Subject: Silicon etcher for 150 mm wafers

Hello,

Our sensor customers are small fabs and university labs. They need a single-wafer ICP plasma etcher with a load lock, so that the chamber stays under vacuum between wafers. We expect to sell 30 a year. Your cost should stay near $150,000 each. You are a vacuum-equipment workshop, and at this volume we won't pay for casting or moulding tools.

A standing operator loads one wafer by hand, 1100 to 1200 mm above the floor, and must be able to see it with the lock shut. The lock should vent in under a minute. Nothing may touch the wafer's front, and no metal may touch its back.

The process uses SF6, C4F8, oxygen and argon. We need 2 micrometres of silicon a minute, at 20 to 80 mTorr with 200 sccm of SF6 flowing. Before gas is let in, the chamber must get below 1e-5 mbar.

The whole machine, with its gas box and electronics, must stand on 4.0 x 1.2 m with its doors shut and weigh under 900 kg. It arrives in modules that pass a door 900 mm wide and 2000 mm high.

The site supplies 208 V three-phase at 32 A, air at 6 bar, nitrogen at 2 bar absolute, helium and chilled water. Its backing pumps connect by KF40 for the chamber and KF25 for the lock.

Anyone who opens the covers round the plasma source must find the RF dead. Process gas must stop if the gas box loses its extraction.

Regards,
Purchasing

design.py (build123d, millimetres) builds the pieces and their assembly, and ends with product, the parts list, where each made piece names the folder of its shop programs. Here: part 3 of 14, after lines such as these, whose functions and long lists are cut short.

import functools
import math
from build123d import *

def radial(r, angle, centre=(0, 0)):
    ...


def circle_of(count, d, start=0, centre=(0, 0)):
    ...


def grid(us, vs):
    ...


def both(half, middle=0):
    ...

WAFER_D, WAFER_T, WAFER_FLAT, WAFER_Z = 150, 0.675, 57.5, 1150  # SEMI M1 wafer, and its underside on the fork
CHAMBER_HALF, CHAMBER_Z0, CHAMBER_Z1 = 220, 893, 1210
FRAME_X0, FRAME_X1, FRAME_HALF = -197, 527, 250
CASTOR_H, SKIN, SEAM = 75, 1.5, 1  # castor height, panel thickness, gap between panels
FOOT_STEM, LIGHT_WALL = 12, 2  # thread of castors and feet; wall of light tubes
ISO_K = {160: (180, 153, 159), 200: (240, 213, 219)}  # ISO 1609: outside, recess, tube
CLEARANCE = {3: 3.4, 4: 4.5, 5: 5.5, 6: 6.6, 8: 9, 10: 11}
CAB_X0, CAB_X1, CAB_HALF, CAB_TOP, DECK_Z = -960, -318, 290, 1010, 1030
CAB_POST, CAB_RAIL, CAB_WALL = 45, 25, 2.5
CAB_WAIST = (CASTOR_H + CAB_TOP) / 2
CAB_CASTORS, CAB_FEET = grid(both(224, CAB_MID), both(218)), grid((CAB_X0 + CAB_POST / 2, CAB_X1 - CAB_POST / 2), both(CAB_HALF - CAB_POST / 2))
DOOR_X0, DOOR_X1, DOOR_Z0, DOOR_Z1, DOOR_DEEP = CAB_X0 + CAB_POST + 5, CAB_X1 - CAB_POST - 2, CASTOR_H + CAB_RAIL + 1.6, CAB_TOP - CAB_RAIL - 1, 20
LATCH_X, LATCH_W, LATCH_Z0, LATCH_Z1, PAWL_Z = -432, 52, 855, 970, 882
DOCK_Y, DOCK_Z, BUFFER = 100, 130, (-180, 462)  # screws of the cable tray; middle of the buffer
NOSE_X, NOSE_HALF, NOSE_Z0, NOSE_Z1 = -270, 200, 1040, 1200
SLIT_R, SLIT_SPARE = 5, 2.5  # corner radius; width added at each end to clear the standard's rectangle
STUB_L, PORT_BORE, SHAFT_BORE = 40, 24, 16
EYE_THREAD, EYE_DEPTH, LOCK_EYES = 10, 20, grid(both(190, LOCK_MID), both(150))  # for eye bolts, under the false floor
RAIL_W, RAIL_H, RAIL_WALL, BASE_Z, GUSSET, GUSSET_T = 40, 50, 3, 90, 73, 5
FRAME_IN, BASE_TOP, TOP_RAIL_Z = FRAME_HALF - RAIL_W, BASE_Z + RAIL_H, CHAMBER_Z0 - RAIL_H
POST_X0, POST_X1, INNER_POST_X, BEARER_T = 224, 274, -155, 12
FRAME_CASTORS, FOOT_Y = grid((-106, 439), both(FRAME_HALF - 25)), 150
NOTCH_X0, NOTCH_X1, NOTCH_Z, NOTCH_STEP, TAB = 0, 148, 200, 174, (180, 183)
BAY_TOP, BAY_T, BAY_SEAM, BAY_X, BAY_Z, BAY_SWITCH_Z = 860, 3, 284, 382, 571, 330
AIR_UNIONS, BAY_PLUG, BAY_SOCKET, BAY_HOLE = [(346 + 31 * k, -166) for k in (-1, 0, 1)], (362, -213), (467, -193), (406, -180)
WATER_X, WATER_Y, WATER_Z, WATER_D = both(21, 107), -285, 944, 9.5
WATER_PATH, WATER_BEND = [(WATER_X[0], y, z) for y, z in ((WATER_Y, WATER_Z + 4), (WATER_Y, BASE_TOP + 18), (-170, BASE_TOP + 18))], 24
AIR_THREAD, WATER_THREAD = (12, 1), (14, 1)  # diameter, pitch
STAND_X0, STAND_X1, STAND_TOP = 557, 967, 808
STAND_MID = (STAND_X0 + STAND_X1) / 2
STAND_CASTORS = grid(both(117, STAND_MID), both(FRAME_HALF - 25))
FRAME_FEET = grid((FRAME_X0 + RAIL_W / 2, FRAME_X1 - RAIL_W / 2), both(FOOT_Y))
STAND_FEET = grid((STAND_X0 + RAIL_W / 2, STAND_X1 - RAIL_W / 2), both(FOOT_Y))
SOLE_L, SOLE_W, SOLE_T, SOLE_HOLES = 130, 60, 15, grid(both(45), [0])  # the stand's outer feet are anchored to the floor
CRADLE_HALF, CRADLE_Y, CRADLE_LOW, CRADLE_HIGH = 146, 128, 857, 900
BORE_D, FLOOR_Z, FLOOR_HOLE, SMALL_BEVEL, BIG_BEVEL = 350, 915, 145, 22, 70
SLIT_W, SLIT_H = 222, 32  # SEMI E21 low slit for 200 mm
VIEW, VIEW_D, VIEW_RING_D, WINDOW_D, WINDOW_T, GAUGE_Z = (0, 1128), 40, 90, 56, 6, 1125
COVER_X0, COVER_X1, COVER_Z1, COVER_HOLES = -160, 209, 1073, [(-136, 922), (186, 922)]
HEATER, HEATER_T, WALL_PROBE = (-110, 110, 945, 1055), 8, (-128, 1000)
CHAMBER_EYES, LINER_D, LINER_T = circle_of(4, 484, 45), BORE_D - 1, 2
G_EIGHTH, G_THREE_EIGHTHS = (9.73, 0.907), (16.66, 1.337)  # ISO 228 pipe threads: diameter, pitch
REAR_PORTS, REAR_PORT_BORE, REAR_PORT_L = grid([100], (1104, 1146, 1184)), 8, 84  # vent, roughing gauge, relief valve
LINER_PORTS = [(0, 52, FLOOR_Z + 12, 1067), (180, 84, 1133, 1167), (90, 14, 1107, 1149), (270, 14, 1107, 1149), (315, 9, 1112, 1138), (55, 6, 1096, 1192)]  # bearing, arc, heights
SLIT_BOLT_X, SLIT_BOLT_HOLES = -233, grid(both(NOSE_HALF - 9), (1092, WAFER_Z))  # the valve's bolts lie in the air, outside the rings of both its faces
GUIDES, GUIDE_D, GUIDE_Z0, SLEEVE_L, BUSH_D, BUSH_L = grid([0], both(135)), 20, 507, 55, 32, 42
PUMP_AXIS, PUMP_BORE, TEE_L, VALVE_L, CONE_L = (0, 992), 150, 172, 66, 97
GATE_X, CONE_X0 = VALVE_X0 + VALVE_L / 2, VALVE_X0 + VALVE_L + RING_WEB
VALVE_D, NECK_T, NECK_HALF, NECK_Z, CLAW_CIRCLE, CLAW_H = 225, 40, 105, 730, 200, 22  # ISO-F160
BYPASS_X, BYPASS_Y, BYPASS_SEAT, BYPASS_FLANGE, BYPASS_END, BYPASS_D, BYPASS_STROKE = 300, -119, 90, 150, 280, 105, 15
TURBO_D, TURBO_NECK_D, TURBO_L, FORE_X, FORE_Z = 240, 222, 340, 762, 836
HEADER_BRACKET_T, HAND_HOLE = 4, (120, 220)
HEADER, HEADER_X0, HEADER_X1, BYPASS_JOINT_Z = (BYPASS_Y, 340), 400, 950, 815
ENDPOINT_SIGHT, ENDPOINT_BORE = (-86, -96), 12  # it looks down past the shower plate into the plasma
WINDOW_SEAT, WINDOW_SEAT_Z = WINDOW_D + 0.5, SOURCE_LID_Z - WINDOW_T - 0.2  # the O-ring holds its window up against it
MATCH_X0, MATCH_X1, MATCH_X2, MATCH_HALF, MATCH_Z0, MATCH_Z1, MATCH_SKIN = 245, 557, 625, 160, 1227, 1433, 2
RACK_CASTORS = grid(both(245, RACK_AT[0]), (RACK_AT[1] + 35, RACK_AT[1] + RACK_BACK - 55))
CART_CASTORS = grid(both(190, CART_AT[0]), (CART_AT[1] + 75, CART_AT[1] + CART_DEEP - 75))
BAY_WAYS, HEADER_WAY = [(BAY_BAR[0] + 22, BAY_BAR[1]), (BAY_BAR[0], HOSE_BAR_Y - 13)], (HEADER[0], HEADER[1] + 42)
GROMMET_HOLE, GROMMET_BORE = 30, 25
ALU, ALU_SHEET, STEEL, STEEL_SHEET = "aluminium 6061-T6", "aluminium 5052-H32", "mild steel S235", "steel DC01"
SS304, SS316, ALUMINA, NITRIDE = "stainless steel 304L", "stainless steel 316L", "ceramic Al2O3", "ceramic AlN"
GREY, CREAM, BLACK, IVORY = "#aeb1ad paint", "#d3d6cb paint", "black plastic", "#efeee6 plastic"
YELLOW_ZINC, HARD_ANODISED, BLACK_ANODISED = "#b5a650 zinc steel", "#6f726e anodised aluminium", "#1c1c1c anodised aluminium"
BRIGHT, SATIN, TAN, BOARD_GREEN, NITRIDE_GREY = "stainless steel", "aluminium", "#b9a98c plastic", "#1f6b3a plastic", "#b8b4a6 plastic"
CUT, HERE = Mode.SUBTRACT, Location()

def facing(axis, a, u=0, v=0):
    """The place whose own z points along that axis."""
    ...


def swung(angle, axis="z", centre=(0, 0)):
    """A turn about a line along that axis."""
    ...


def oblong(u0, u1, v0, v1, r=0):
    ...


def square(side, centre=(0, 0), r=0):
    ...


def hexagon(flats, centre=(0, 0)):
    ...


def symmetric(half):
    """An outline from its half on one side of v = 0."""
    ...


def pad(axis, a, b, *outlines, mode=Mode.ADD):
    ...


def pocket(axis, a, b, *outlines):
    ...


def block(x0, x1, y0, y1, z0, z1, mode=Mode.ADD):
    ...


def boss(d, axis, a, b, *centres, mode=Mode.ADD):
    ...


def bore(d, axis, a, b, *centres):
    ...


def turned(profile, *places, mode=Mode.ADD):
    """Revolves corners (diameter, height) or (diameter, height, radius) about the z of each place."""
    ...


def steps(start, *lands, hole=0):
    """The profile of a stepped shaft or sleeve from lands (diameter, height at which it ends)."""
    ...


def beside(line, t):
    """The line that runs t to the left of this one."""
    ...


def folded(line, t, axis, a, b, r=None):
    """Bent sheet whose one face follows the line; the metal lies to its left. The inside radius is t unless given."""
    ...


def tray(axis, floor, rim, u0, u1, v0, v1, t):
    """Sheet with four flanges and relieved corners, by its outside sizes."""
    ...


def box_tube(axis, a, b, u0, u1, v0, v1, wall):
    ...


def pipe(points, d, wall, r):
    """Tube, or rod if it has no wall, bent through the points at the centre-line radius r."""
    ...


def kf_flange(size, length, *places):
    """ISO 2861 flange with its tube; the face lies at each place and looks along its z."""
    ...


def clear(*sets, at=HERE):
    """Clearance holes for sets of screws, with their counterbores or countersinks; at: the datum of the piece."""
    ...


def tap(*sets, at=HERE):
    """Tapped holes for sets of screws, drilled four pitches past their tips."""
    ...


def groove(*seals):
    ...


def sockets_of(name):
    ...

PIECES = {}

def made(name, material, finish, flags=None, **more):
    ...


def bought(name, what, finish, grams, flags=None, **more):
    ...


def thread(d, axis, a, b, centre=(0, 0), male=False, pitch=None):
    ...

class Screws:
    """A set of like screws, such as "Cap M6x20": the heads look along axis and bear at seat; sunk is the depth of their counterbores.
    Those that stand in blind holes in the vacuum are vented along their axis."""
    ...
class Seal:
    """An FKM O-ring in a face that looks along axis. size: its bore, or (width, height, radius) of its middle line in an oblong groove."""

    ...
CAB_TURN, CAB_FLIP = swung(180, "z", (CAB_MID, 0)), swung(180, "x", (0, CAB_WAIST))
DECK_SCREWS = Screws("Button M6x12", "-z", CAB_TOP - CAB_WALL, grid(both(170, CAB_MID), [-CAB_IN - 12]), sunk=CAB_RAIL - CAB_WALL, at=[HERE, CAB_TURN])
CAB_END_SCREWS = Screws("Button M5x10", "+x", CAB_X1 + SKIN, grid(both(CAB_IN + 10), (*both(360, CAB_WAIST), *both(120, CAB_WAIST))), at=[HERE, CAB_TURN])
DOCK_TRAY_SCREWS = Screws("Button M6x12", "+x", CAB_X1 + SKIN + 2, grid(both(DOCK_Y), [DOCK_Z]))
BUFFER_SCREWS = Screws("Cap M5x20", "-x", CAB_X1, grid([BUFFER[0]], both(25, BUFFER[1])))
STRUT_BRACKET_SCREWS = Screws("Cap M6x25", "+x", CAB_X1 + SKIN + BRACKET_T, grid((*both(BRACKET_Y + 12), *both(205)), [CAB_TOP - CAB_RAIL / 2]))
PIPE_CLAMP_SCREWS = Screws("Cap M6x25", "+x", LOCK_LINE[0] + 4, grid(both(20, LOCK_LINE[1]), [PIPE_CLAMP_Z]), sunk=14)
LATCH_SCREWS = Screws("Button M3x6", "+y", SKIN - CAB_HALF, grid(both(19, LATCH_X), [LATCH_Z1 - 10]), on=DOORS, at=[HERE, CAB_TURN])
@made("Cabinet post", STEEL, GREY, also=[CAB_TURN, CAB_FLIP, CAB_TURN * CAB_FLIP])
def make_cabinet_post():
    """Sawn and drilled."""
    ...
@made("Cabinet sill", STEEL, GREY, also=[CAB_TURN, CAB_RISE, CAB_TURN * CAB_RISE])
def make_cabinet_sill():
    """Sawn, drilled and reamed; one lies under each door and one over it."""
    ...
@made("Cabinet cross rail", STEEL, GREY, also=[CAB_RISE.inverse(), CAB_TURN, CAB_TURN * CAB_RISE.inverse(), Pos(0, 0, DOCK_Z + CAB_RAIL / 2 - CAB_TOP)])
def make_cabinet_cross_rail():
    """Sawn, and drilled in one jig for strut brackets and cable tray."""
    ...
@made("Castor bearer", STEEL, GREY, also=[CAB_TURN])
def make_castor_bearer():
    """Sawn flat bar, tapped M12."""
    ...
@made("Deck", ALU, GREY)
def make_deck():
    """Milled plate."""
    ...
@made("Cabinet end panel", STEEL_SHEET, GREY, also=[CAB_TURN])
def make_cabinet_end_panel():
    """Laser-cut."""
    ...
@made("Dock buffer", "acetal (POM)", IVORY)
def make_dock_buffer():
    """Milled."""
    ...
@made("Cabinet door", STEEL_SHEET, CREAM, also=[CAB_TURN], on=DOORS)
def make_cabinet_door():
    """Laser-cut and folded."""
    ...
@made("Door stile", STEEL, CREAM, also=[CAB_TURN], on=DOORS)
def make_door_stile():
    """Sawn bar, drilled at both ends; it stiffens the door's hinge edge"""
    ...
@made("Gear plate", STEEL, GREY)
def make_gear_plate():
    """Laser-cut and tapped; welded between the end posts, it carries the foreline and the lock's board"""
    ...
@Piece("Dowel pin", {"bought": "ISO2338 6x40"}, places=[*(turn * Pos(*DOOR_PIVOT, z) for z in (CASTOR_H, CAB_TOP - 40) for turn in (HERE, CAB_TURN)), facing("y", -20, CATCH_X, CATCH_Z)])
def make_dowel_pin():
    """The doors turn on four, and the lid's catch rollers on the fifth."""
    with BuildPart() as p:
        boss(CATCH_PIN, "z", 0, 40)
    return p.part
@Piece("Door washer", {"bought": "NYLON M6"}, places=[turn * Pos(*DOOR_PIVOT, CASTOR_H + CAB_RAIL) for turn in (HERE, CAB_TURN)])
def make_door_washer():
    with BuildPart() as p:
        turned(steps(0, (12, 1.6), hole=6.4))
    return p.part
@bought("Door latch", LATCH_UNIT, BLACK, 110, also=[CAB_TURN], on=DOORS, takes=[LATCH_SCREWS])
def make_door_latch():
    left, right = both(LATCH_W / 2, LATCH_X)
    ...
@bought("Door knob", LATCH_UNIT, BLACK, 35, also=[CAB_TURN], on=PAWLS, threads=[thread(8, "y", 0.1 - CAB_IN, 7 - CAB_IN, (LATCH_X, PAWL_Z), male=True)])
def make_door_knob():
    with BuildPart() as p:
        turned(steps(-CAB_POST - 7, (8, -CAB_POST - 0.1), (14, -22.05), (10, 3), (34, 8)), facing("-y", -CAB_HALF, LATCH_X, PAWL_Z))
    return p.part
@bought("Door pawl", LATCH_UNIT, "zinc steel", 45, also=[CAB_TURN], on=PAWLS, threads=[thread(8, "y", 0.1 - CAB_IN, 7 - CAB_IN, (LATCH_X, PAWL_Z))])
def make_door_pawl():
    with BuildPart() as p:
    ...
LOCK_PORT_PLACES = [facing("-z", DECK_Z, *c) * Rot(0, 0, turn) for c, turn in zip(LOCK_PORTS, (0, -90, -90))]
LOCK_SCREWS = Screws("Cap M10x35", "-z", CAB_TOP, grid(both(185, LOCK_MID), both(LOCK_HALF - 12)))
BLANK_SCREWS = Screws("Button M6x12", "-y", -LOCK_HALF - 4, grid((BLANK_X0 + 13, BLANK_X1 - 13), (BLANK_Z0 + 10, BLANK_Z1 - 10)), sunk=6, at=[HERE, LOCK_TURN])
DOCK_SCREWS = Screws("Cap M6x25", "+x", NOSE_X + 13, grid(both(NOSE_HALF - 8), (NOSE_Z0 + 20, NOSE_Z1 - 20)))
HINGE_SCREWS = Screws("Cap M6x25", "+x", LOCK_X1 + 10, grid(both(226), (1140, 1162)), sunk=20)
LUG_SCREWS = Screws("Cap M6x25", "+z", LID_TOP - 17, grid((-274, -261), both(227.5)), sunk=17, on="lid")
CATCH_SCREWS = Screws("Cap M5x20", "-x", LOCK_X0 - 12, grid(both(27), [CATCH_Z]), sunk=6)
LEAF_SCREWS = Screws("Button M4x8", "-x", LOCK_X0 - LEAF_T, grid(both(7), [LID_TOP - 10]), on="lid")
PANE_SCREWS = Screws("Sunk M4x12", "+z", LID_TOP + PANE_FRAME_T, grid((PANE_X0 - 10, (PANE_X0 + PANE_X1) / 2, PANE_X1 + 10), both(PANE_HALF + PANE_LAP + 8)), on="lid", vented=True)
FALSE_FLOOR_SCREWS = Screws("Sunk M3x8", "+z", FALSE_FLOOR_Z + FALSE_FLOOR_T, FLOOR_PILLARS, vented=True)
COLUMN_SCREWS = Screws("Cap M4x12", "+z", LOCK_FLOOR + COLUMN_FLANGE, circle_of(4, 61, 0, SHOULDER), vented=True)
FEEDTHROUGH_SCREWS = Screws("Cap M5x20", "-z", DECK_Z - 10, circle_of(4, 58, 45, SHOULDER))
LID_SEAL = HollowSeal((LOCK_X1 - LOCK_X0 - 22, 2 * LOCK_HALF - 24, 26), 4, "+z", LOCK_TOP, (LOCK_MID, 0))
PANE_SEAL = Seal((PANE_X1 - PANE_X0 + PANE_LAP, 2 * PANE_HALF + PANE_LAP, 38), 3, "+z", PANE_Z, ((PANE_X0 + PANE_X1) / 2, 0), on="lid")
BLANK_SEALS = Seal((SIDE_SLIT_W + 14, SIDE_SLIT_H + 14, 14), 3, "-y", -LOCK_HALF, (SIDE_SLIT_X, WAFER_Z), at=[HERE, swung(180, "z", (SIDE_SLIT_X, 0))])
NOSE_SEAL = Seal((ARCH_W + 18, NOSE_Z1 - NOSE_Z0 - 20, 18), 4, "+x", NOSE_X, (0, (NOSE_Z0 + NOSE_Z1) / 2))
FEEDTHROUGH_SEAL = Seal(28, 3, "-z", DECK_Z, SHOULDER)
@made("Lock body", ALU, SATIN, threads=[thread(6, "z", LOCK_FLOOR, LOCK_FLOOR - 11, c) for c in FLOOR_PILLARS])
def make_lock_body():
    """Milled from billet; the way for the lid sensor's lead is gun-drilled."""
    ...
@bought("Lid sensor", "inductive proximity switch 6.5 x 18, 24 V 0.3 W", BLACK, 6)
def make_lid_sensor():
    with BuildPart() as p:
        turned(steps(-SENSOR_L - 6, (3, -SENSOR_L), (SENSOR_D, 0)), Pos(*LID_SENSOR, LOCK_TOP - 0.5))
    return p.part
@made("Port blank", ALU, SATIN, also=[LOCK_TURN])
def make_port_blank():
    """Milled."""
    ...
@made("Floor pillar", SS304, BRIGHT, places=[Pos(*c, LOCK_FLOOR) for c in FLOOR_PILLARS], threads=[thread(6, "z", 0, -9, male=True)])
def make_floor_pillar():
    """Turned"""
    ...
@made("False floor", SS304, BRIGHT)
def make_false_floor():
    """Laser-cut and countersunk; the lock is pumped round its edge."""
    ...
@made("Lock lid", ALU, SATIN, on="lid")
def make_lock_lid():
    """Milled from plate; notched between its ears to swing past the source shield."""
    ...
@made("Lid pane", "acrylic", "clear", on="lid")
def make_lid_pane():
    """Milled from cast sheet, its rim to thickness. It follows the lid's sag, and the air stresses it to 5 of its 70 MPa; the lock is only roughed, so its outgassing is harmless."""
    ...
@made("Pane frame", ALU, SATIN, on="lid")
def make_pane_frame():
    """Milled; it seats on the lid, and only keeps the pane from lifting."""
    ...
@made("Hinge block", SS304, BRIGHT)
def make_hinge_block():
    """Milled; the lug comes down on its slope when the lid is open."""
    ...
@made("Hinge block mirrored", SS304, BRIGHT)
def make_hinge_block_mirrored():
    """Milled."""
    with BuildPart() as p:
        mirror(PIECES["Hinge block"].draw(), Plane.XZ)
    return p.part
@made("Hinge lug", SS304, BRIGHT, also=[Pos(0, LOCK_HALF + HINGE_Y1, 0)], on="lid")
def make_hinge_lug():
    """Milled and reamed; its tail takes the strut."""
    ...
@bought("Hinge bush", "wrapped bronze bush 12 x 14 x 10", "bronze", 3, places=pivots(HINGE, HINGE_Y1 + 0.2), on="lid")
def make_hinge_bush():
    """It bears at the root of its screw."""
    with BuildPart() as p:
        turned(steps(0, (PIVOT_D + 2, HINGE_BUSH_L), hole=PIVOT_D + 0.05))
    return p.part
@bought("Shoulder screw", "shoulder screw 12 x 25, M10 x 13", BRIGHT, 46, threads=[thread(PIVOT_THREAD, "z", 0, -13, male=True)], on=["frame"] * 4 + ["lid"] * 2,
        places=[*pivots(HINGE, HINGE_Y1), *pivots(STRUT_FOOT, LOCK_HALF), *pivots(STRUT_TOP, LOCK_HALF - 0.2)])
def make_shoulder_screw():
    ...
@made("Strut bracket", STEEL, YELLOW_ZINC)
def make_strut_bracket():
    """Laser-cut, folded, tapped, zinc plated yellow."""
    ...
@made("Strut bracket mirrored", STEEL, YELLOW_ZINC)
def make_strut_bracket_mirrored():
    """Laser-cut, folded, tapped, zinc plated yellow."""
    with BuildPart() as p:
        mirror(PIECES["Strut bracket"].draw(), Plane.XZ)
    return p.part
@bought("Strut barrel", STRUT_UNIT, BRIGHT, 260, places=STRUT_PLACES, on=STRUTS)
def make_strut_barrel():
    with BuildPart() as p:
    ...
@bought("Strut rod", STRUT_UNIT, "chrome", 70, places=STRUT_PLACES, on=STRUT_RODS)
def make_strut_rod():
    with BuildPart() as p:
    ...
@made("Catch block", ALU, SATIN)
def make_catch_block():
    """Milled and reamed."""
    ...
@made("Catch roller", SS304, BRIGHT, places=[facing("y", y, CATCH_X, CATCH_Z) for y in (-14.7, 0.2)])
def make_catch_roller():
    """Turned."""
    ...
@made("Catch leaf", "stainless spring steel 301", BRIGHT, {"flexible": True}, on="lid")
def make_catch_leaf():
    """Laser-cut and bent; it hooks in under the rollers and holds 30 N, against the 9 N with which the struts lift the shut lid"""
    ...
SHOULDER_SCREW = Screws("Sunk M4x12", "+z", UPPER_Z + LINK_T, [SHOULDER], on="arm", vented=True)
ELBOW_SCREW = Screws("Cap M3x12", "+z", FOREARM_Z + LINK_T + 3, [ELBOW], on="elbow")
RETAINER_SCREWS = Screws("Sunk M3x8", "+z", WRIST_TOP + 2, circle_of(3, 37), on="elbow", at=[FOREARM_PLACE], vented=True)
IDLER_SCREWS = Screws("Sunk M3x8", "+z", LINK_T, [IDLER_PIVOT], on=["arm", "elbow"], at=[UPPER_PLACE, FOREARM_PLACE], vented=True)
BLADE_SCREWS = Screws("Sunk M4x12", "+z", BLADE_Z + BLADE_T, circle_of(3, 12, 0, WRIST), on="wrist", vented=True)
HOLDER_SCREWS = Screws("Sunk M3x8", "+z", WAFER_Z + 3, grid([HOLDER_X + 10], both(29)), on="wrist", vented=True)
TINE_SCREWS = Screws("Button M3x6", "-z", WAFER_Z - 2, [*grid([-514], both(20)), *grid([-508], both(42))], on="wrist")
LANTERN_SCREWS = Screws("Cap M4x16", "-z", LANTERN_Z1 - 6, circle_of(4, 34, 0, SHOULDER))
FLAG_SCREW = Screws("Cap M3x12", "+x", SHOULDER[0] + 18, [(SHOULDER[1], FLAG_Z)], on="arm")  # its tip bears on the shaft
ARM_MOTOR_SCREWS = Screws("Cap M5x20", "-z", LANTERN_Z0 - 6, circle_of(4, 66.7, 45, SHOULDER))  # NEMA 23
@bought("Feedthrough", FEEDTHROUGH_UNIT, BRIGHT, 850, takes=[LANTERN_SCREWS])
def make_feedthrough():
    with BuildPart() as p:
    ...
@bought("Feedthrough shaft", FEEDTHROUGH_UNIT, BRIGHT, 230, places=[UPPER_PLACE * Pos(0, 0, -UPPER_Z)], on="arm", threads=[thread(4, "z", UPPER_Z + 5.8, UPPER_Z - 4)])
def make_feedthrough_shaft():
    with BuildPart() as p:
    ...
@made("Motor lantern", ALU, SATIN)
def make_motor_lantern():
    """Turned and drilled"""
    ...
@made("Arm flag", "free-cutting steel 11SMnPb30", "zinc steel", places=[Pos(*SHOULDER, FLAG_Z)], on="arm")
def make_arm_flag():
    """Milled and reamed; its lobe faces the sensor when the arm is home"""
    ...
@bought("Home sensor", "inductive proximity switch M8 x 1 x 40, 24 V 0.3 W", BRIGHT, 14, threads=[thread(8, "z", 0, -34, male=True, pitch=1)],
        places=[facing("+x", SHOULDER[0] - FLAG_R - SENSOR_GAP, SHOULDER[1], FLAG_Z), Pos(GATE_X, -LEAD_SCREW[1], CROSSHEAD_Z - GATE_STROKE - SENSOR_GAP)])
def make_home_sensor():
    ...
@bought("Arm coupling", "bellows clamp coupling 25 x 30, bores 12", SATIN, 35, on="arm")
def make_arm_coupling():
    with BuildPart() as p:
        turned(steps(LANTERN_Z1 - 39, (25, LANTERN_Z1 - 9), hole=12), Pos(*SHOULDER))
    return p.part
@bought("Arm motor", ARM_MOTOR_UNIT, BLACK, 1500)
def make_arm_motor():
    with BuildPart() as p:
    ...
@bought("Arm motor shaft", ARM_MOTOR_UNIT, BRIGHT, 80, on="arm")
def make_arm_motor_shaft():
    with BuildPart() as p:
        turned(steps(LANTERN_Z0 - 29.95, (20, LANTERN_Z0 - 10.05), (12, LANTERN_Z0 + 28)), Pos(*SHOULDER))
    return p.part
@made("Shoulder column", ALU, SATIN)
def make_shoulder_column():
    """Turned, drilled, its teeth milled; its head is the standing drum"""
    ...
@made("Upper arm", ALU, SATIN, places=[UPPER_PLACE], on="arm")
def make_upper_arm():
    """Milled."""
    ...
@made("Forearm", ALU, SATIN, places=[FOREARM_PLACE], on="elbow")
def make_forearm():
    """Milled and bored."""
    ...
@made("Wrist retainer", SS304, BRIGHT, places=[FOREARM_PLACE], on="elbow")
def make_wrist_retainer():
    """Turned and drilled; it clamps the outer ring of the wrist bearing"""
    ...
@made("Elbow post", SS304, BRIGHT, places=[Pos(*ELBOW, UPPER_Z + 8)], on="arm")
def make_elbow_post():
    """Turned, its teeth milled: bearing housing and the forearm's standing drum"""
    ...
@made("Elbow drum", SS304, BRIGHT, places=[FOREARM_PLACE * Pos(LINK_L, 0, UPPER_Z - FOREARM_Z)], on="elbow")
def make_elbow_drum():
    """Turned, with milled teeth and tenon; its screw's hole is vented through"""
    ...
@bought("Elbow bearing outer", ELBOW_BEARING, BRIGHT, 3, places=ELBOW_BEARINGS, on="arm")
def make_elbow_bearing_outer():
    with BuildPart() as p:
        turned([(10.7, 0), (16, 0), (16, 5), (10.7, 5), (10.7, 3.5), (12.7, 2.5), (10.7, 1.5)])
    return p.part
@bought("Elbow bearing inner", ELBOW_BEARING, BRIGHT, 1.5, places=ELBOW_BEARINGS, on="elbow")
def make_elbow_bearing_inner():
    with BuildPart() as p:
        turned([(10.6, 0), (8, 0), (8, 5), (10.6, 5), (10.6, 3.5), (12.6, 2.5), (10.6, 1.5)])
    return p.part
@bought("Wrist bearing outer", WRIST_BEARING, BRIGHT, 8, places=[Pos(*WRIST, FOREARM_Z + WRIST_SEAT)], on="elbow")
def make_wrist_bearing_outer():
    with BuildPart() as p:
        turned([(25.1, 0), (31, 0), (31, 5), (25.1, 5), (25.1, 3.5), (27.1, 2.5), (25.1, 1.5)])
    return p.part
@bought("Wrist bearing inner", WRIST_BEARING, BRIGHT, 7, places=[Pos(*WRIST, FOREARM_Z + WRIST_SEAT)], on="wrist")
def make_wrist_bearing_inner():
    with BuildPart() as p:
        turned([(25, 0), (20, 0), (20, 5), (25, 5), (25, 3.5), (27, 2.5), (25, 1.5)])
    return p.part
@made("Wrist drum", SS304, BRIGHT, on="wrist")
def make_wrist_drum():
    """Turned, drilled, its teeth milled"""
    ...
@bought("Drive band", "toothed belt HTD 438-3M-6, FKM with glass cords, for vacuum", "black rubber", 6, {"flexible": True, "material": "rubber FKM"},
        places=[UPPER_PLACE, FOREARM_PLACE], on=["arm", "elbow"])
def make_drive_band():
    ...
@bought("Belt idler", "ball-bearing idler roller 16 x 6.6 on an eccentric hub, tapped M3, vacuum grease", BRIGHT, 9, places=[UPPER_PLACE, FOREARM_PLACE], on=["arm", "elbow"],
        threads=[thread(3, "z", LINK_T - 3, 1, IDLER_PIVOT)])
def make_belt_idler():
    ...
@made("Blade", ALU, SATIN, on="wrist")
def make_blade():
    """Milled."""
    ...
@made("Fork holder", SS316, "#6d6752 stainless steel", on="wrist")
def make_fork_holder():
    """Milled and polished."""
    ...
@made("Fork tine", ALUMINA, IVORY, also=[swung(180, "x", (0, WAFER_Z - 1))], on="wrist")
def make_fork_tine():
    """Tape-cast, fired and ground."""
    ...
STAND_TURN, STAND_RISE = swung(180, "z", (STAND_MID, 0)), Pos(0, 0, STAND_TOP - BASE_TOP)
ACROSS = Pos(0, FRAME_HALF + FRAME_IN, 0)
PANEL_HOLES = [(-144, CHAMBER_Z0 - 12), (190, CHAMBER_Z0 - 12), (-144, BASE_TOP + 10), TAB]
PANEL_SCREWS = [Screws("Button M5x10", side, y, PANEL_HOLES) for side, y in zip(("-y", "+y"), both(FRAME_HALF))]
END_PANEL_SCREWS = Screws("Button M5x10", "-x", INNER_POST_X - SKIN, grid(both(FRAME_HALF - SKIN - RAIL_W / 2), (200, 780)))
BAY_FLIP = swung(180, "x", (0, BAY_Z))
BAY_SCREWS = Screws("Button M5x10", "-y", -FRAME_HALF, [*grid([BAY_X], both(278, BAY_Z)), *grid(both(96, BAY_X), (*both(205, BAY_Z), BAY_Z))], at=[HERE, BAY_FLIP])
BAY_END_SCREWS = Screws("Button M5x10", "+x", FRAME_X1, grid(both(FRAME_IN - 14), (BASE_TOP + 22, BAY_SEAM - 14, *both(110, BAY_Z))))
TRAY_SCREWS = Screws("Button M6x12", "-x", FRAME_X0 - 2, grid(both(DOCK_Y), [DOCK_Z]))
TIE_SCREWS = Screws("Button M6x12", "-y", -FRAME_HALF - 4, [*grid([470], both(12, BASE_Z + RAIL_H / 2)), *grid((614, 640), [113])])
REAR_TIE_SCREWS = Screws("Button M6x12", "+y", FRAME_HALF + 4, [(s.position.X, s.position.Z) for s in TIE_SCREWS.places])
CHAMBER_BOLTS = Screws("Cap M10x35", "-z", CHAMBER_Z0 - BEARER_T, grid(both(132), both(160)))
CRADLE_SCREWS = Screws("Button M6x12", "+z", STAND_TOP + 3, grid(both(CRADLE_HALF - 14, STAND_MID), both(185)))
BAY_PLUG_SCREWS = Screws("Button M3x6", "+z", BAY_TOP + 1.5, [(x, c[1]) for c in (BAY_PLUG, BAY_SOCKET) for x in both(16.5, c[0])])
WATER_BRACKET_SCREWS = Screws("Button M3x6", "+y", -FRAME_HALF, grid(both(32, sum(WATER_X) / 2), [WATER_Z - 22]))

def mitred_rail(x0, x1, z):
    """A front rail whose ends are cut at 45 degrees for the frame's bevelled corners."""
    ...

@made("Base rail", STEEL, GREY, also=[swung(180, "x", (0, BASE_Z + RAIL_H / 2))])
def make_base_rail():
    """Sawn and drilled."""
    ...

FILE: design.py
@made("Stand rail", STEEL, GREY, also=[STAND_TURN, STAND_RISE, STAND_TURN * STAND_RISE])
def make_stand_rail():
    """Sawn and drilled."""
    with BuildPart() as p:
        mitred_rail(STAND_X0, STAND_X1, BASE_Z)
        bore(6, "y", -FRAME_HALF, RAIL_WALL - FRAME_HALF, *((x, s.position.Z) for s in TIE_SCREWS.places[2:] for x in both(STAND_MID - s.position.X, STAND_MID)))
    return p.part


@made("Cross rail", STEEL, GREY, also=[
    swung(180, "z", ((FRAME_X0 + FRAME_X1) / 2, 0)), *(turn * Pos(STAND_X0 - FRAME_X0, 0) for turn in (HERE, STAND_TURN)),
    *(Pos((POST_X0 + POST_X1 - RAIL_W) / 2 - FRAME_X0, 0, z - BASE_Z) for z in (BASE_Z, TOP_RAIL_Z)), *(turn * STAND_RISE * Pos(STAND_X1 - RAIL_W - FRAME_X0, 0) for turn in (HERE, STAND_TURN))])
def make_cross_rail():
    """Sawn, and drilled in one jig for levelling feet and cable tray."""
    with BuildPart() as p:
        box_tube("y", -FRAME_IN, FRAME_IN, FRAME_X0, FRAME_X0 + RAIL_W, BASE_Z, BASE_TOP, RAIL_WALL)
        bore(14, "z", BASE_Z, BASE_Z + RAIL_WALL, *FRAME_FEET[:2])
        tap(TRAY_SCREWS)
    return p.part


@made("Rail cap", STEEL, GREY, places=[
    Pos(x, y, z) * Rot(0, 0, angle) for feet, z in ((FRAME_FEET, BASE_Z), (STAND_FEET, BASE_Z), (STAND_FEET, STAND_TOP - RAIL_H))
    for (x, y), angle in zip(grid((feet[0][0], feet[2][0]), both(FRAME_HALF - RAIL_W / 2)), (225, 135, 315, 45))])
def make_rail_cap():
    """Laser-cut."""
    with BuildPart() as p:
        block(0, SKIN, -26.5, 26.5, 0.5, RAIL_H - 0.5)
    return p.part


@made("Main post", STEEL, GREY, also=[ACROSS])
def make_main_post():
    """Sawn and tapped."""
    with BuildPart() as p:
        box_tube("z", BASE_TOP, CHAMBER_Z0 - RAIL_WALL, POST_X0, POST_X1, -FRAME_HALF, -FRAME_IN, RAIL_WALL)
        tap(SWITCH_SCREWS)
        tap(SWITCH_SCREWS, CLIP_SCREWS, at=ACROSS)
    return p.part


@made("Post cap", STEEL, GREY, also=[ACROSS])
def make_post_cap():
    """Laser-cut."""
    with BuildPart() as p:
        pad("z", CHAMBER_Z0 - RAIL_WALL, CHAMBER_Z0, oblong(POST_X0, POST_X1, -FRAME_HALF, -FRAME_IN, RAIL_WALL))
    return p.part


@made("Stand post", STEEL, GREY, also=[ACROSS])
def make_stand_post():
    """Sawn and tapped."""
    with BuildPart() as p:
        box_tube("z", BASE_TOP, STAND_TOP - RAIL_H, *both(RAIL_H / 2, STAND_MID), -FRAME_HALF, -FRAME_IN, RAIL_WALL)
        tap(HEADER_SCREWS)
    return p.part


@made("Inner post", STEEL, GREY, also=[ACROSS * Pos(0, -2 * SKIN, 0)])
def make_inner_post():
    """Sawn and drilled"""
    with BuildPart() as p:
        box_tube("z", BASE_TOP, TOP_RAIL_Z, INNER_POST_X, INNER_POST_X + RAIL_H, SKIN - FRAME_HALF, SKIN - FRAME_IN, RAIL_WALL)
        bore(5, "y", -FRAME_HALF, 0, PANEL_HOLES[2])
        tap(END_PANEL_SCREWS)
    return p.part


@made("Top rail", STEEL, GREY, also=[ACROSS * Pos(0, -2 * SKIN, 0)])
def make_top_rail():
    """Sawn and drilled"""
    with BuildPart() as p:
        box_tube("x", INNER_POST_X, POST_X0, SKIN - FRAME_HALF, SKIN - FRAME_IN, TOP_RAIL_Z, CHAMBER_Z0, RAIL_WALL)
        bore(5, "y", -FRAME_HALF, 0, *PANEL_HOLES[:2])
    return p.part


@made("Chamber bearer", STEEL, GREY, also=[swung(180)])
def make_chamber_bearer():
    """Sawn flat bar, drilled"""
    with BuildPart() as p:
        block(INNER_POST_X, INNER_POST_X + 50, *both(FRAME_IN - SKIN), CHAMBER_Z0 - BEARER_T, CHAMBER_Z0)
        clear(CHAMBER_BOLTS)
    return p.part


GUSSET_CORNERS = [(POST_X1, BASE_TOP, 0), (POST_X0, BASE_TOP, 270), (STAND_MID + RAIL_H / 2, BASE_TOP, 0), (STAND_MID - RAIL_H / 2, BASE_TOP, 270),
                  (STAND_MID + RAIL_H / 2, STAND_TOP - RAIL_H, 90), (STAND_MID - RAIL_H / 2, STAND_TOP - RAIL_H, 180)]


@made("Gusset", STEEL, GREY, places=[Pos(x, y, z) * Rot(0, angle, 0) for x, z, angle in GUSSET_CORNERS for y in both(FRAME_HALF - GUSSET_T / 2)])
def make_gusset():
    """Laser-cut."""
    with BuildPart() as p:
        pad("y", *both(GUSSET_T / 2), [(0, 0), (GUSSET, 0), (0, GUSSET)])
    return p.part


TAB_REACH = (TAB[1] - BASE_TOP - (TAB[0] - POST_X0 + GUSSET)) * math.sin(math.radians(45))
DOOR_STOPS = [turn * flip * Pos(LATCH_X, DOOR_DEEP - CAB_HALF + 1.5, CASTOR_H + CAB_RAIL + TAB_REACH) for turn in (HERE, CAB_TURN) for flip in (HERE, swung(180, "y", (LATCH_X, CAB_WAIST)))]


@made("Panel tab", STEEL, GREY, places=[*(Pos(TAB[0], y, TAB[1]) * Rot(0, -45, 0) for y in both(FRAME_HALF - SKIN - 1.5)), *DOOR_STOPS])
def make_panel_tab():
    """Laser-cut and tapped; welded to a gusset's edge, or to a sill as a door's stop"""
    with BuildPart() as p:
        pad("y", -1.5, 1.5, oblong(-8, 22, -TAB_REACH, 8))
        bore(5, "y", -1.5, 1.5)
    return p.part


@made("Foot pad", STEEL, GREY, places=[Pos(*c, CASTOR_H) for c in FRAME_CASTORS + FRAME_FEET + RACK_CASTORS + STAND_CASTORS + STAND_FEET + CAB_FEET])
def make_foot_pad():
    """Sawn, tapped M12; welded under a rail, or into a post of the cabinet."""
    with BuildPart() as p:
        pad("z", 0, BASE_Z - CASTOR_H, square(CAB_POST - 2 * CAB_WALL))
        bore(FOOT_STEM, "z", 0, BASE_Z - CASTOR_H)
    return p.part


@bought("Castor", "low swivel castor, nylon wheel 50, stem M12, 150 kg", "#c9cbc8 paint", 480, threads=[thread(12, "z", CASTOR_H, CASTOR_H + 12, male=True)],
        places=[Pos(*c) * Rot(0, 0, 180 * (c in STAND_CASTORS)) for c in CAB_CASTORS + FRAME_CASTORS + STAND_CASTORS + RACK_CASTORS + CART_CASTORS])
def make_castor():
    trail = 17
    with BuildPart() as p:
        turned([(0, 56), (76, 56), (92, 62, 3), (92, 68, 3), (60, CASTOR_H), (12, CASTOR_H), (12, CASTOR_H + 12), (0, CASTOR_H + 12)])
        for y in (-21, 18):
            pad("y", y, y + 3, [(-26, 56), (trail - 9, 16, 6), (trail + 10, 16, 6), (trail + 14, 56)])
        turned([(0, -16), (50, -16, 4), (50, 16, 4), (0, 16)], facing("y", 0, trail, 25))
        boss(10, "y", -24, 24, (trail, 25))
    return p.part


@bought("Levelling foot", "levelling foot 52, stem M12", BRIGHT, 190, threads=[thread(12, "z", 40, CASTOR_H + 14, male=True)], places=[Pos(*c) for c in CAB_FEET + FRAME_FEET + STAND_FEET[:2]])
def make_levelling_foot():
    with BuildPart() as p:
        turned([(0, 0), (52, 0), (52, 9, 8), (20, 28), (12, 28), (12, CASTOR_H + 14), (0, CASTOR_H + 14)])
        pad("z", 28, 38, hexagon(17))
        pad("z", CASTOR_H - 7, CASTOR_H, hexagon(18))
    return p.part


@bought("Anchor foot", "bolt-down levelling foot 130 x 60 for two M12 floor anchors, captive stem M12, 20 kN of pull", BRIGHT, 1050,
        threads=[thread(FOOT_STEM, "z", 40, CASTOR_H + 14, male=True)], places=[Pos(*c) for c in STAND_FEET[2:]])
def make_anchor_foot():
    """The pair stands under the pump's anchor plate, and leads a rotor crash into the floor with 13.3 kN each"""
    with BuildPart() as p:
        pad("z", 0, SOLE_T, oblong(*both(SOLE_L / 2), *both(SOLE_W / 2), 20))
        turned(steps(SOLE_T, (40, 28), (FOOT_STEM, CASTOR_H + 14)))
        pad("z", 28, 38, hexagon(17))
        pad("z", CASTOR_H - 7, CASTOR_H, hexagon(18))
        bore(13.5, "z", 0, SOLE_T, *SOLE_HOLES)
    return p.part


@made("Stand top", STEEL, GREY)
def make_stand_top():
    """Laser-cut and tapped."""
    with BuildPart() as p:
        block(STAND_X0 + RAIL_W, STAND_X1 - RAIL_W, -FRAME_IN, FRAME_IN, STAND_TOP - 6, STAND_TOP)
        pocket("z", STAND_TOP - 6, STAND_TOP, oblong(*both(HAND_HOLE[0] / 2, FORE_X), *both(HAND_HOLE[1] / 2), 20))  # a hand reaches the pump's clamp from below
        tap(CRADLE_SCREWS)
    return p.part


@made("Cradle cheek", STEEL, GREY, also=[STAND_TURN])
def make_cradle_cheek():
    """Laser-cut and folded."""
    left, right = both(CRADLE_HALF, STAND_MID)
    with BuildPart() as p:
        folded([(-200, STAND_TOP), (-CRADLE_Y, STAND_TOP), (-CRADLE_Y, CRADLE_HIGH)], 3, "x", left, right)
        pocket("y", -CRADLE_Y - 3, -CRADLE_Y, *([(x, CRADLE_LOW), (x + 48 * s, CRADLE_LOW), (x + 48 * s, CRADLE_HIGH - 8), (x + 56 * s, CRADLE_HIGH), (x, CRADLE_HIGH)] for x, s in ((left, 1), (right, -1))))
        clear(CRADLE_SCREWS)
    return p.part


@made("Cradle end", STEEL, GREY, also=[STAND_TURN])
def make_cradle_end():
    """Laser-cut."""
    with BuildPart() as p:
        block(STAND_MID - CRADLE_HALF, STAND_MID - CRADLE_HALF + 3, -CRADLE_Y, CRADLE_Y, STAND_TOP, CRADLE_LOW)
    return p.part


@made("Cradle saddle", STEEL, GREY, also=[STAND_TURN])
def make_cradle_saddle():
    """Laser-cut"""
    x0, x1 = both(3, STAND_MID - 70)
    with BuildPart() as p:
        block(x0, x1, -CRADLE_Y, CRADLE_Y, STAND_TOP, CRADLE_HIGH - 2)
        bore(TURBO_D, "x", x0, x1, PUMP_AXIS)
    return p.part


@made("Tie plate", STEEL, GREY, also=[Pos(0, 2 * FRAME_HALF + 4, 0)])
def make_tie_plate():
    """Laser-cut."""
    with BuildPart() as p:
        pad("y", -FRAME_HALF - 4, -FRAME_HALF, oblong(451, 680, BASE_Z, BASE_TOP - 3, 2))
        clear(TIE_SCREWS)
    return p.part


@made("Cable tray", STEEL_SHEET, GREY)
def make_cable_tray():
    """Laser-cut and folded; it ties the lock cabinet to the frame."""
    with BuildPart() as p:
        tray("z", DOCK_Z - 14, DOCK_Z + 36, CAB_X1 + SKIN, FRAME_X0, -140, 140, 2)
        clear(DOCK_TRAY_SCREWS, TRAY_SCREWS)
    return p.part


# ---- Panels

@made("Front panel", STEEL_SHEET, GREY)
def make_front_panel():
    """Laser-cut and folded."""
    toe = POST_X0 - GUSSET - 2 * SEAM
    with BuildPart() as p:
        folded([(FRAME_X0, 20 - FRAME_IN), (FRAME_X0, -FRAME_IN), (FRAME_X0 + RAIL_W, -FRAME_HALF), (POST_X0 - SEAM, -FRAME_HALF)], SKIN, "z", BASE_TOP + SEAM, CHAMBER_Z0 - SEAM)
        pocket("y", -FRAME_HALF, SKIN - FRAME_HALF, [(NOTCH_X0, BASE_TOP), (POST_X0, BASE_TOP), (POST_X0, BASE_TOP + POST_X0 - toe), (toe + NOTCH_STEP - BASE_TOP, NOTCH_STEP),
                                                     (NOTCH_X1, NOTCH_STEP), (NOTCH_X1, NOTCH_Z), (NOTCH_X0, NOTCH_Z)])
        clear(PANEL_SCREWS[0])
    return p.part

@made("Rear panel", STEEL_SHEET, GREY)
def make_rear_panel():
    """Laser-cut and folded"""
    with BuildPart() as p:
        mirror(PIECES["Front panel"].draw(), Plane.XZ)
    return p.part


@made("Frame end panel", STEEL_SHEET, GREY)
def make_frame_end_panel():
    """Laser-cut"""
    with BuildPart() as p:
        pad("x", INNER_POST_X - SKIN, INNER_POST_X, oblong(*both(FRAME_HALF - 10), BASE_TOP + SEAM, CHAMBER_Z0 - SEAM, 2))
        pocket("x", INNER_POST_X - SKIN, INNER_POST_X, oblong(-70, 70, DOCK_Z + 40, DOCK_Z + 90, 10))
        clear(END_PANEL_SCREWS)
    return p.part


BAY_LINE = symmetric([(POST_X1 + SEAM, -FRAME_HALF), (FRAME_X1 - RAIL_W, -FRAME_HALF), (FRAME_X1, -FRAME_IN)])


@made("Bay wall", STEEL, GREY)
def make_bay_wall():
    """Laser-cut, folded and tapped"""
    line = beside(BAY_LINE, SKIN)
    with BuildPart() as p:
        folded([(POST_X1, line[0][1]), *line[1:-1], (POST_X1, line[-1][1])], BAY_T, "z", BASE_TOP, BAY_TOP - BAY_T)
        pocket("y", -FRAME_HALF, FRAME_HALF, oblong(*both(82, BAY_X), *both(228, BAY_Z), 10), oblong(POST_X1, POST_X1 + 9, *both(4, BAY_SWITCH_Z)), [(POST_X1, BASE_TOP), (POST_X1 + GUSSET, BASE_TOP), (POST_X1, BASE_TOP + GUSSET)])
        bore(50, "x", FRAME_X1 - 10, FRAME_X1, HEADER)
        tap(BAY_SCREWS, BAY_END_SCREWS)
        bore(20, "x", FRAME_X1 - 10, FRAME_X1, HEADER_WAY)
    return p.part


@made("Bay top", STEEL, GREY)
def make_bay_top():
    """Laser-cut and tapped."""
    z0 = BAY_TOP - BAY_T
    with BuildPart() as p:
        pad("z", z0, BAY_TOP, [(POST_X1, -FRAME_HALF), *BAY_LINE[1:-1], (POST_X1, FRAME_HALF)])
        pocket("z", z0, BAY_TOP, oblong(GATE_X - 23, GATE_X + 27, *both(NECK_HALF + 2), 2), *(oblong(*both(12, x), *both(5, y), 2) for x, y in (BAY_PLUG, BAY_SOCKET)))
        pocket("z", z0, BAY_TOP, [(POST_X1, BYPASS_Y - 22), (BYPASS_X + 26, BYPASS_Y - 22, 20), (BYPASS_X + 26, BYPASS_Y + 22, 20), (POST_X1, BYPASS_Y + 22)])
        bore(18, "z", z0, BAY_TOP, BAY_HOLE)
        bore(AIR_THREAD[0], "z", z0, BAY_TOP, *AIR_UNIONS)
        tap(BAY_PLUG_SCREWS)
        bore(GROMMET_HOLE, "z", z0, BAY_TOP, *BAY_WAYS)  # cables and hoses
    return p.part


@made("Bay panel", STEEL_SHEET, GREY, also=[BAY_FLIP])
def make_bay_panel():
    """Laser-cut and folded."""
    with BuildPart() as p:
        folded([*BAY_LINE[:3], (FRAME_X1, 26 - FRAME_IN)], SKIN, "z", *both(BAY_Z - BAY_SEAM - SKIN, BAY_Z))
        bore(6, "y", -FRAME_HALF, SKIN - FRAME_HALF, *grid([BAY_X], both(241, BAY_Z)))
        clear(BAY_SCREWS, BAY_END_SCREWS)
    return p.part


@made("Bay skirt", STEEL_SHEET, GREY)
def make_bay_skirt():
    """Laser-cut and folded."""
    with BuildPart() as p:
        folded(BAY_LINE, SKIN, "z", BASE_TOP + SEAM, BAY_SEAM)
        pocket("y", -FRAME_HALF, FRAME_HALF, [(POST_X1, BASE_TOP), (POST_X1 + GUSSET + 2 * SEAM, BASE_TOP), (POST_X1, BASE_TOP + GUSSET + 2 * SEAM)])
        clear(BAY_END_SCREWS)
    return p.part


@bought("Air union", "bulkhead push-in union 6 mm, M12 x 1", BRIGHT, 25, places=[Pos(*c, BAY_TOP) for c in AIR_UNIONS], threads=[thread(12, "z", 0, -14, male=True, pitch=1)])
def make_air_union():
    with BuildPart() as p:
        turned(steps(-14, (12, 0), (13, 16), (15, 24)))
        pad("z", 0, 5, hexagon(17))
        bore(6, "z", -14, 24)
    return p.part


def flanged_socket(wide, deep, high):
    with BuildPart() as p:
        pad("z", 0, 1.5, oblong(-20, 20, *both(deep / 2 + 2), 2))
        pad("z", -8, 0, oblong(-11.5, 11.5, -4.5, 4.5, 2))
        pad("z", 1.5, high, oblong(*both(wide / 2), *both(deep / 2), 2.5))
        pocket("z", high - 5, high, oblong(*both(wide / 2 - 1), *both(deep / 2 - 1), 1.5))
        bore(3.2, "z", 0, 1.5, *grid(both(16.5), [0]))
    return p.part


@bought("Bay plug", "D-sub 15 panel plug", BRIGHT, 9, places=[Pos(*BAY_PLUG, BAY_TOP)])
def make_bay_plug():
    return flanged_socket(25, 8.5, 7.5)


@bought("Bay socket", "six-pole heater socket 250 V 10 A", "#4f4c2a plastic", 14, places=[Pos(*BAY_SOCKET, BAY_TOP)])
def make_bay_socket():
    return flanged_socket(25, 18, 16)


@made("Water bracket", "stainless steel 304", BRIGHT)
def make_water_bracket():
    """Laser-cut, folded and tapped."""
    with BuildPart() as p:
        folded([(-FRAME_HALF - SKIN, WATER_Z - 32), (-FRAME_HALF - SKIN, WATER_Z), (WATER_Y - 18, WATER_Z)], 3, "x", WATER_X[0] - 20, WATER_X[1] + 20)
        bore(WATER_THREAD[0], "z", WATER_Z - 3, WATER_Z, *grid(WATER_X, [WATER_Y]))
        tap(WATER_BRACKET_SCREWS)
    return p.part


@bought("Water union", "bulkhead quick coupling for 3/8 tube, M14 x 1", BRIGHT, 110, places=[Pos(x, WATER_Y, WATER_Z) for x in WATER_X], threads=[thread(14, "z", 0, -12, male=True, pitch=1)])
def make_water_union():
    with BuildPart() as p:
        turned([(0, -12), (14, -12), (14, 38), (24, 38, 2), (24, 70, 4), (0, 70)])
        pad("z", 0, 8, hexagon(19))
        pad("z", 14, 30, hexagon(17))
        turned(steps(-12, (WATER_D, 4), (7, 70)), mode=CUT)
    return p.part


@made("Water tube", SS316, BRIGHT, also=[Pos(WATER_X[1] - WATER_X[0], 0, 0)])
def make_water_tube():
    """Bent 3/8 tube."""
    with BuildPart() as p:
        pipe(WATER_PATH, WATER_D, 1, WATER_BEND)
    return p.part


@made("Tube guide", STEEL, GREY)
def make_tube_guide():
    """Laser-cut; welded behind the base rail, it steadies the lower ends of the water tubes"""
    z = WATER_PATH[-1][2]
    with BuildPart() as p:
        pad("y", -FRAME_IN, RAIL_WALL - FRAME_IN, oblong(WATER_X[0] - 12, WATER_X[1] + 12, BASE_TOP - 25, z + 12, 5))
        bore(WATER_D + 1, "y", -FRAME_IN, RAIL_WALL - FRAME_IN, *grid(WATER_X, [z]))
    return p.part


# ---- Chamber

SIDES = [HERE, swung(180)]
GAUGE_PORT = swung(45) * facing("-y", -(2 * CHAMBER_HALF - BIG_BEVEL) * math.sin(math.radians(45)), 0, GAUGE_Z)
STUB_PLACES = [LOCK_PORT_PLACES[0], GAUGE_PORT]
REAR_PLACES = [facing("+y", CHAMBER_HALF, *c) for c in REAR_PORTS]
STUB_SCREWS = Screws("Cap M5x20", "+z", 4, circle_of(4, 68, 45), sunk=6, at=STUB_PLACES)
STUB_SEALS = Seal(28, 3, "-z", 0, at=STUB_PLACES)
VIEW_SCREWS = Screws("Cap M4x16", "-y", -CHAMBER_HALF - 7, circle_of(6, 74, 15, VIEW), sunk=5, at=SIDES)
VIEW_SEALS = Seal(44, 3, "-y", -CHAMBER_HALF, VIEW, at=SIDES)
HEATER_SCREWS = Screws("Cap M4x16", "-y", -CHAMBER_HALF - HEATER_T, grid(both(HEATER[1] - 10), (HEATER[2] + 10, HEATER[3] - 10)), at=SIDES)
COVER_SCREWS = [Screws("Button M5x10", side, y, COVER_HOLES) for side, y in zip(("-y", "+y"), both(FRAME_HALF + SKIN))]
TOP_SEAL = Seal(362, 5, "+z", CHAMBER_Z1)
SLIT_BOLTS = Screws("Cap M6x25", "-x", SLIT_BOLT_X, SLIT_BOLT_HOLES, sunk=SLIT_BOLT_X - NOSE_X)
FLOOR_SCREWS = Screws("Cap M6x25", "-z", CHAMBER_Z0 + 5, circle_of(6, 170), sunk=5)
STANDOFF, LONG_STANDOFF = MATCH_X2 - MATCH_SKIN - MATCH_X1, 75
COVER_SEATS = [facing(side, y, *hole) for hole, long in zip(COVER_HOLES, (STANDOFF, LONG_STANDOFF)) for side, y in zip(("-y", "+y"), both(FRAME_HALF - long))]
CHAMBER_PLAN = symmetric([(-CHAMBER_HALF, SMALL_BEVEL - CHAMBER_HALF), (SMALL_BEVEL - CHAMBER_HALF, -CHAMBER_HALF), (CHAMBER_HALF - BIG_BEVEL, -CHAMBER_HALF), (CHAMBER_HALF, BIG_BEVEL - CHAMBER_HALF)])
SLIT, CHAMBER_SLIT = (oblong(*both(SLIT_W / 2 + k * SLIT_SPARE), *both(SLIT_H / 2, WAFER_Z), r) for k, r in ((1, SLIT_R), (3, 2 * SLIT_R)))


@made("Chamber", ALU, SATIN)
def make_chamber():
    """Milled from billet; hard anodised inside."""
    h = CHAMBER_HALF
    with BuildPart() as p:
        pad("z", CHAMBER_Z0, CHAMBER_Z1, CHAMBER_PLAN)
        bore(BORE_D, "z", FLOOR_Z, CHAMBER_Z1)
        bore(FLOOR_HOLE, "z", CHAMBER_Z0, FLOOR_Z)
        pocket("x", -h, 0, CHAMBER_SLIT)
        bore(PUMP_BORE, "x", 0, h, PUMP_AXIS)
        bore(VIEW_D, "y", -h, h, VIEW)
        turned(steps(-120, (PORT_BORE, 0)), GAUGE_PORT, mode=CUT)
        bore(EYE_THREAD, "z", CHAMBER_Z1 - EYE_DEPTH, CHAMBER_Z1, *CHAMBER_EYES)
        bore(6, "y", h - 30, h, WALL_PROBE)
        turned(steps(-REAR_PORT_L, (REAR_PORT_BORE, -12), (G_EIGHTH[0], 0)), *REAR_PLACES, mode=CUT)
        bore(ISO_K[160][1], "x", h - 4.5, h, PUMP_AXIS)  # ISO 1609 recess
        turned(steps(-12, (5, 0), (12, STANDOFF)), *COVER_SEATS, mode=CUT)
        bore(12, "z", CHAMBER_Z0, CHAMBER_Z0 + 17, *GUIDES)
        groove(TOP_SEAL, VIEW_SEALS)
        tap(CHAMBER_BOLTS, STUB_SCREWS, VIEW_SCREWS, HEATER_SCREWS, SLIT_BOLTS, SOURCE_BOLTS, CLAW_BOLTS[0])
        clear(FLOOR_SCREWS)
    return p.part


@made("Liner", ALU_SHEET, HARD_ANODISED)
def make_liner():
    """Laser-cut, rolled, welded, hard anodised"""
    with BuildPart() as p:
        turned(steps(FLOOR_Z, (LINER_D, CHAMBER_Z1 - 0.5), hole=LINER_D - 2 * LINER_T))
        for bearing, arc, z0, z1 in LINER_PORTS:
            pocket("z", z0, z1, [(0, 0), *(radial(LINER_D, angle) for angle in both(arc / 2, bearing))])
    return p.part


@made("Viewport ring", ALU, SATIN, also=SIDES[1:])
def make_viewport_ring():
    """Turned and drilled."""
    with BuildPart() as p:
        turned([(WINDOW_D + 0.6, 0), (VIEW_RING_D, 0), (VIEW_RING_D, 10), (VIEW_RING_D - 4, 12), (VIEW_D + 12, 12), (VIEW_D, WINDOW_T + 1), (VIEW_D, WINDOW_T + 0.2), (WINDOW_D + 0.6, WINDOW_T + 0.2)],
               facing("-y", -CHAMBER_HALF, *VIEW))
        clear(VIEW_SCREWS)
    return p.part

@bought("Window", "sapphire window 56 x 6 with RF screen", "clear", 58, {"material": "glass"},
        also=[SIDES[1], Pos(*ENDPOINT_SIGHT, WINDOW_SEAT_Z) * facing("-y", -CHAMBER_HALF, *VIEW).inverse()])
def make_window():
    """Two in the chamber's walls, and one in the source lid under the endpoint unit."""
    with BuildPart() as p:
        boss(WINDOW_D, "y", -CHAMBER_HALF - WINDOW_T, -CHAMBER_HALF, VIEW)
    return p.part


@made("Port stub", SS304, BRIGHT, places=STUB_PLACES)
def make_port_stub():
    """Turned and drilled; KF25."""
    with BuildPart() as p:
        turned([(24, 0), (84, 0), (84, 10, 1), (24, 10)])
        kf_flange(25, STUB_L - 10, Pos(0, 0, STUB_L))
        add(STUB_PLACES[0].inverse() * STUB_SEALS.places[0] * STUB_SEALS.room(), mode=CUT)
        with Locations((0, 0, 10)), PolarLocations(34, 4, 45):
            CounterBoreHole(CLEARANCE[5] / 2, 4.75, STUB_SCREWS.sunk)
    return p.part


@bought("Wall heater", "heating plate 208 V 400 W with thermostat and thermal fuse", SATIN, 520, also=SIDES[1:])
def make_wall_heater():
    with BuildPart() as p:
        pad("y", -CHAMBER_HALF - HEATER_T, -CHAMBER_HALF, oblong(*HEATER, 4))
        pad("y", -CHAMBER_HALF - 22, -CHAMBER_HALF, oblong(40, 80, HEATER[2] + 5, HEATER[2] + 30, 2))
        clear(HEATER_SCREWS)
        sockets_of("Wall heater")
    return p.part


@bought("Wall probe", "screw-in Pt100 temperature probe M6", BRIGHT, 7, places=[facing("+y", CHAMBER_HALF, *WALL_PROBE)], threads=[thread(6, "z", 0, -10, male=True)])
def make_wall_probe():
    with BuildPart() as p:
        turned(steps(-24, (4, -10), (6, 0), (5, 12)))
        pad("z", 0, 5, hexagon(10))
    return p.part


def standoff(length, d=5):
    with BuildPart() as p:
        pad("z", 0, length, hexagon({3: 5.5, 5: 8}[d]))
        boss(d, "z", -d - 3, 0)
        bore(d, "z", length - 2 * d - 2, length)
    return p.part


def standoffs(name, length, places, d=5, **more):
    threads = [thread(d, "z", 0, -d - 3, male=True), thread(d, "z", length, length - 2 * d - 1)]
    return bought(name, f"hexagon standoff M{d} x {length}, male and female", BRIGHT, round(length * d * d / 62.5, 1), places=places, threads=threads, **more)


@standoffs("Long standoff", LONG_STANDOFF, COVER_SEATS[2:])
def make_long_standoff():
    return standoff(LONG_STANDOFF)
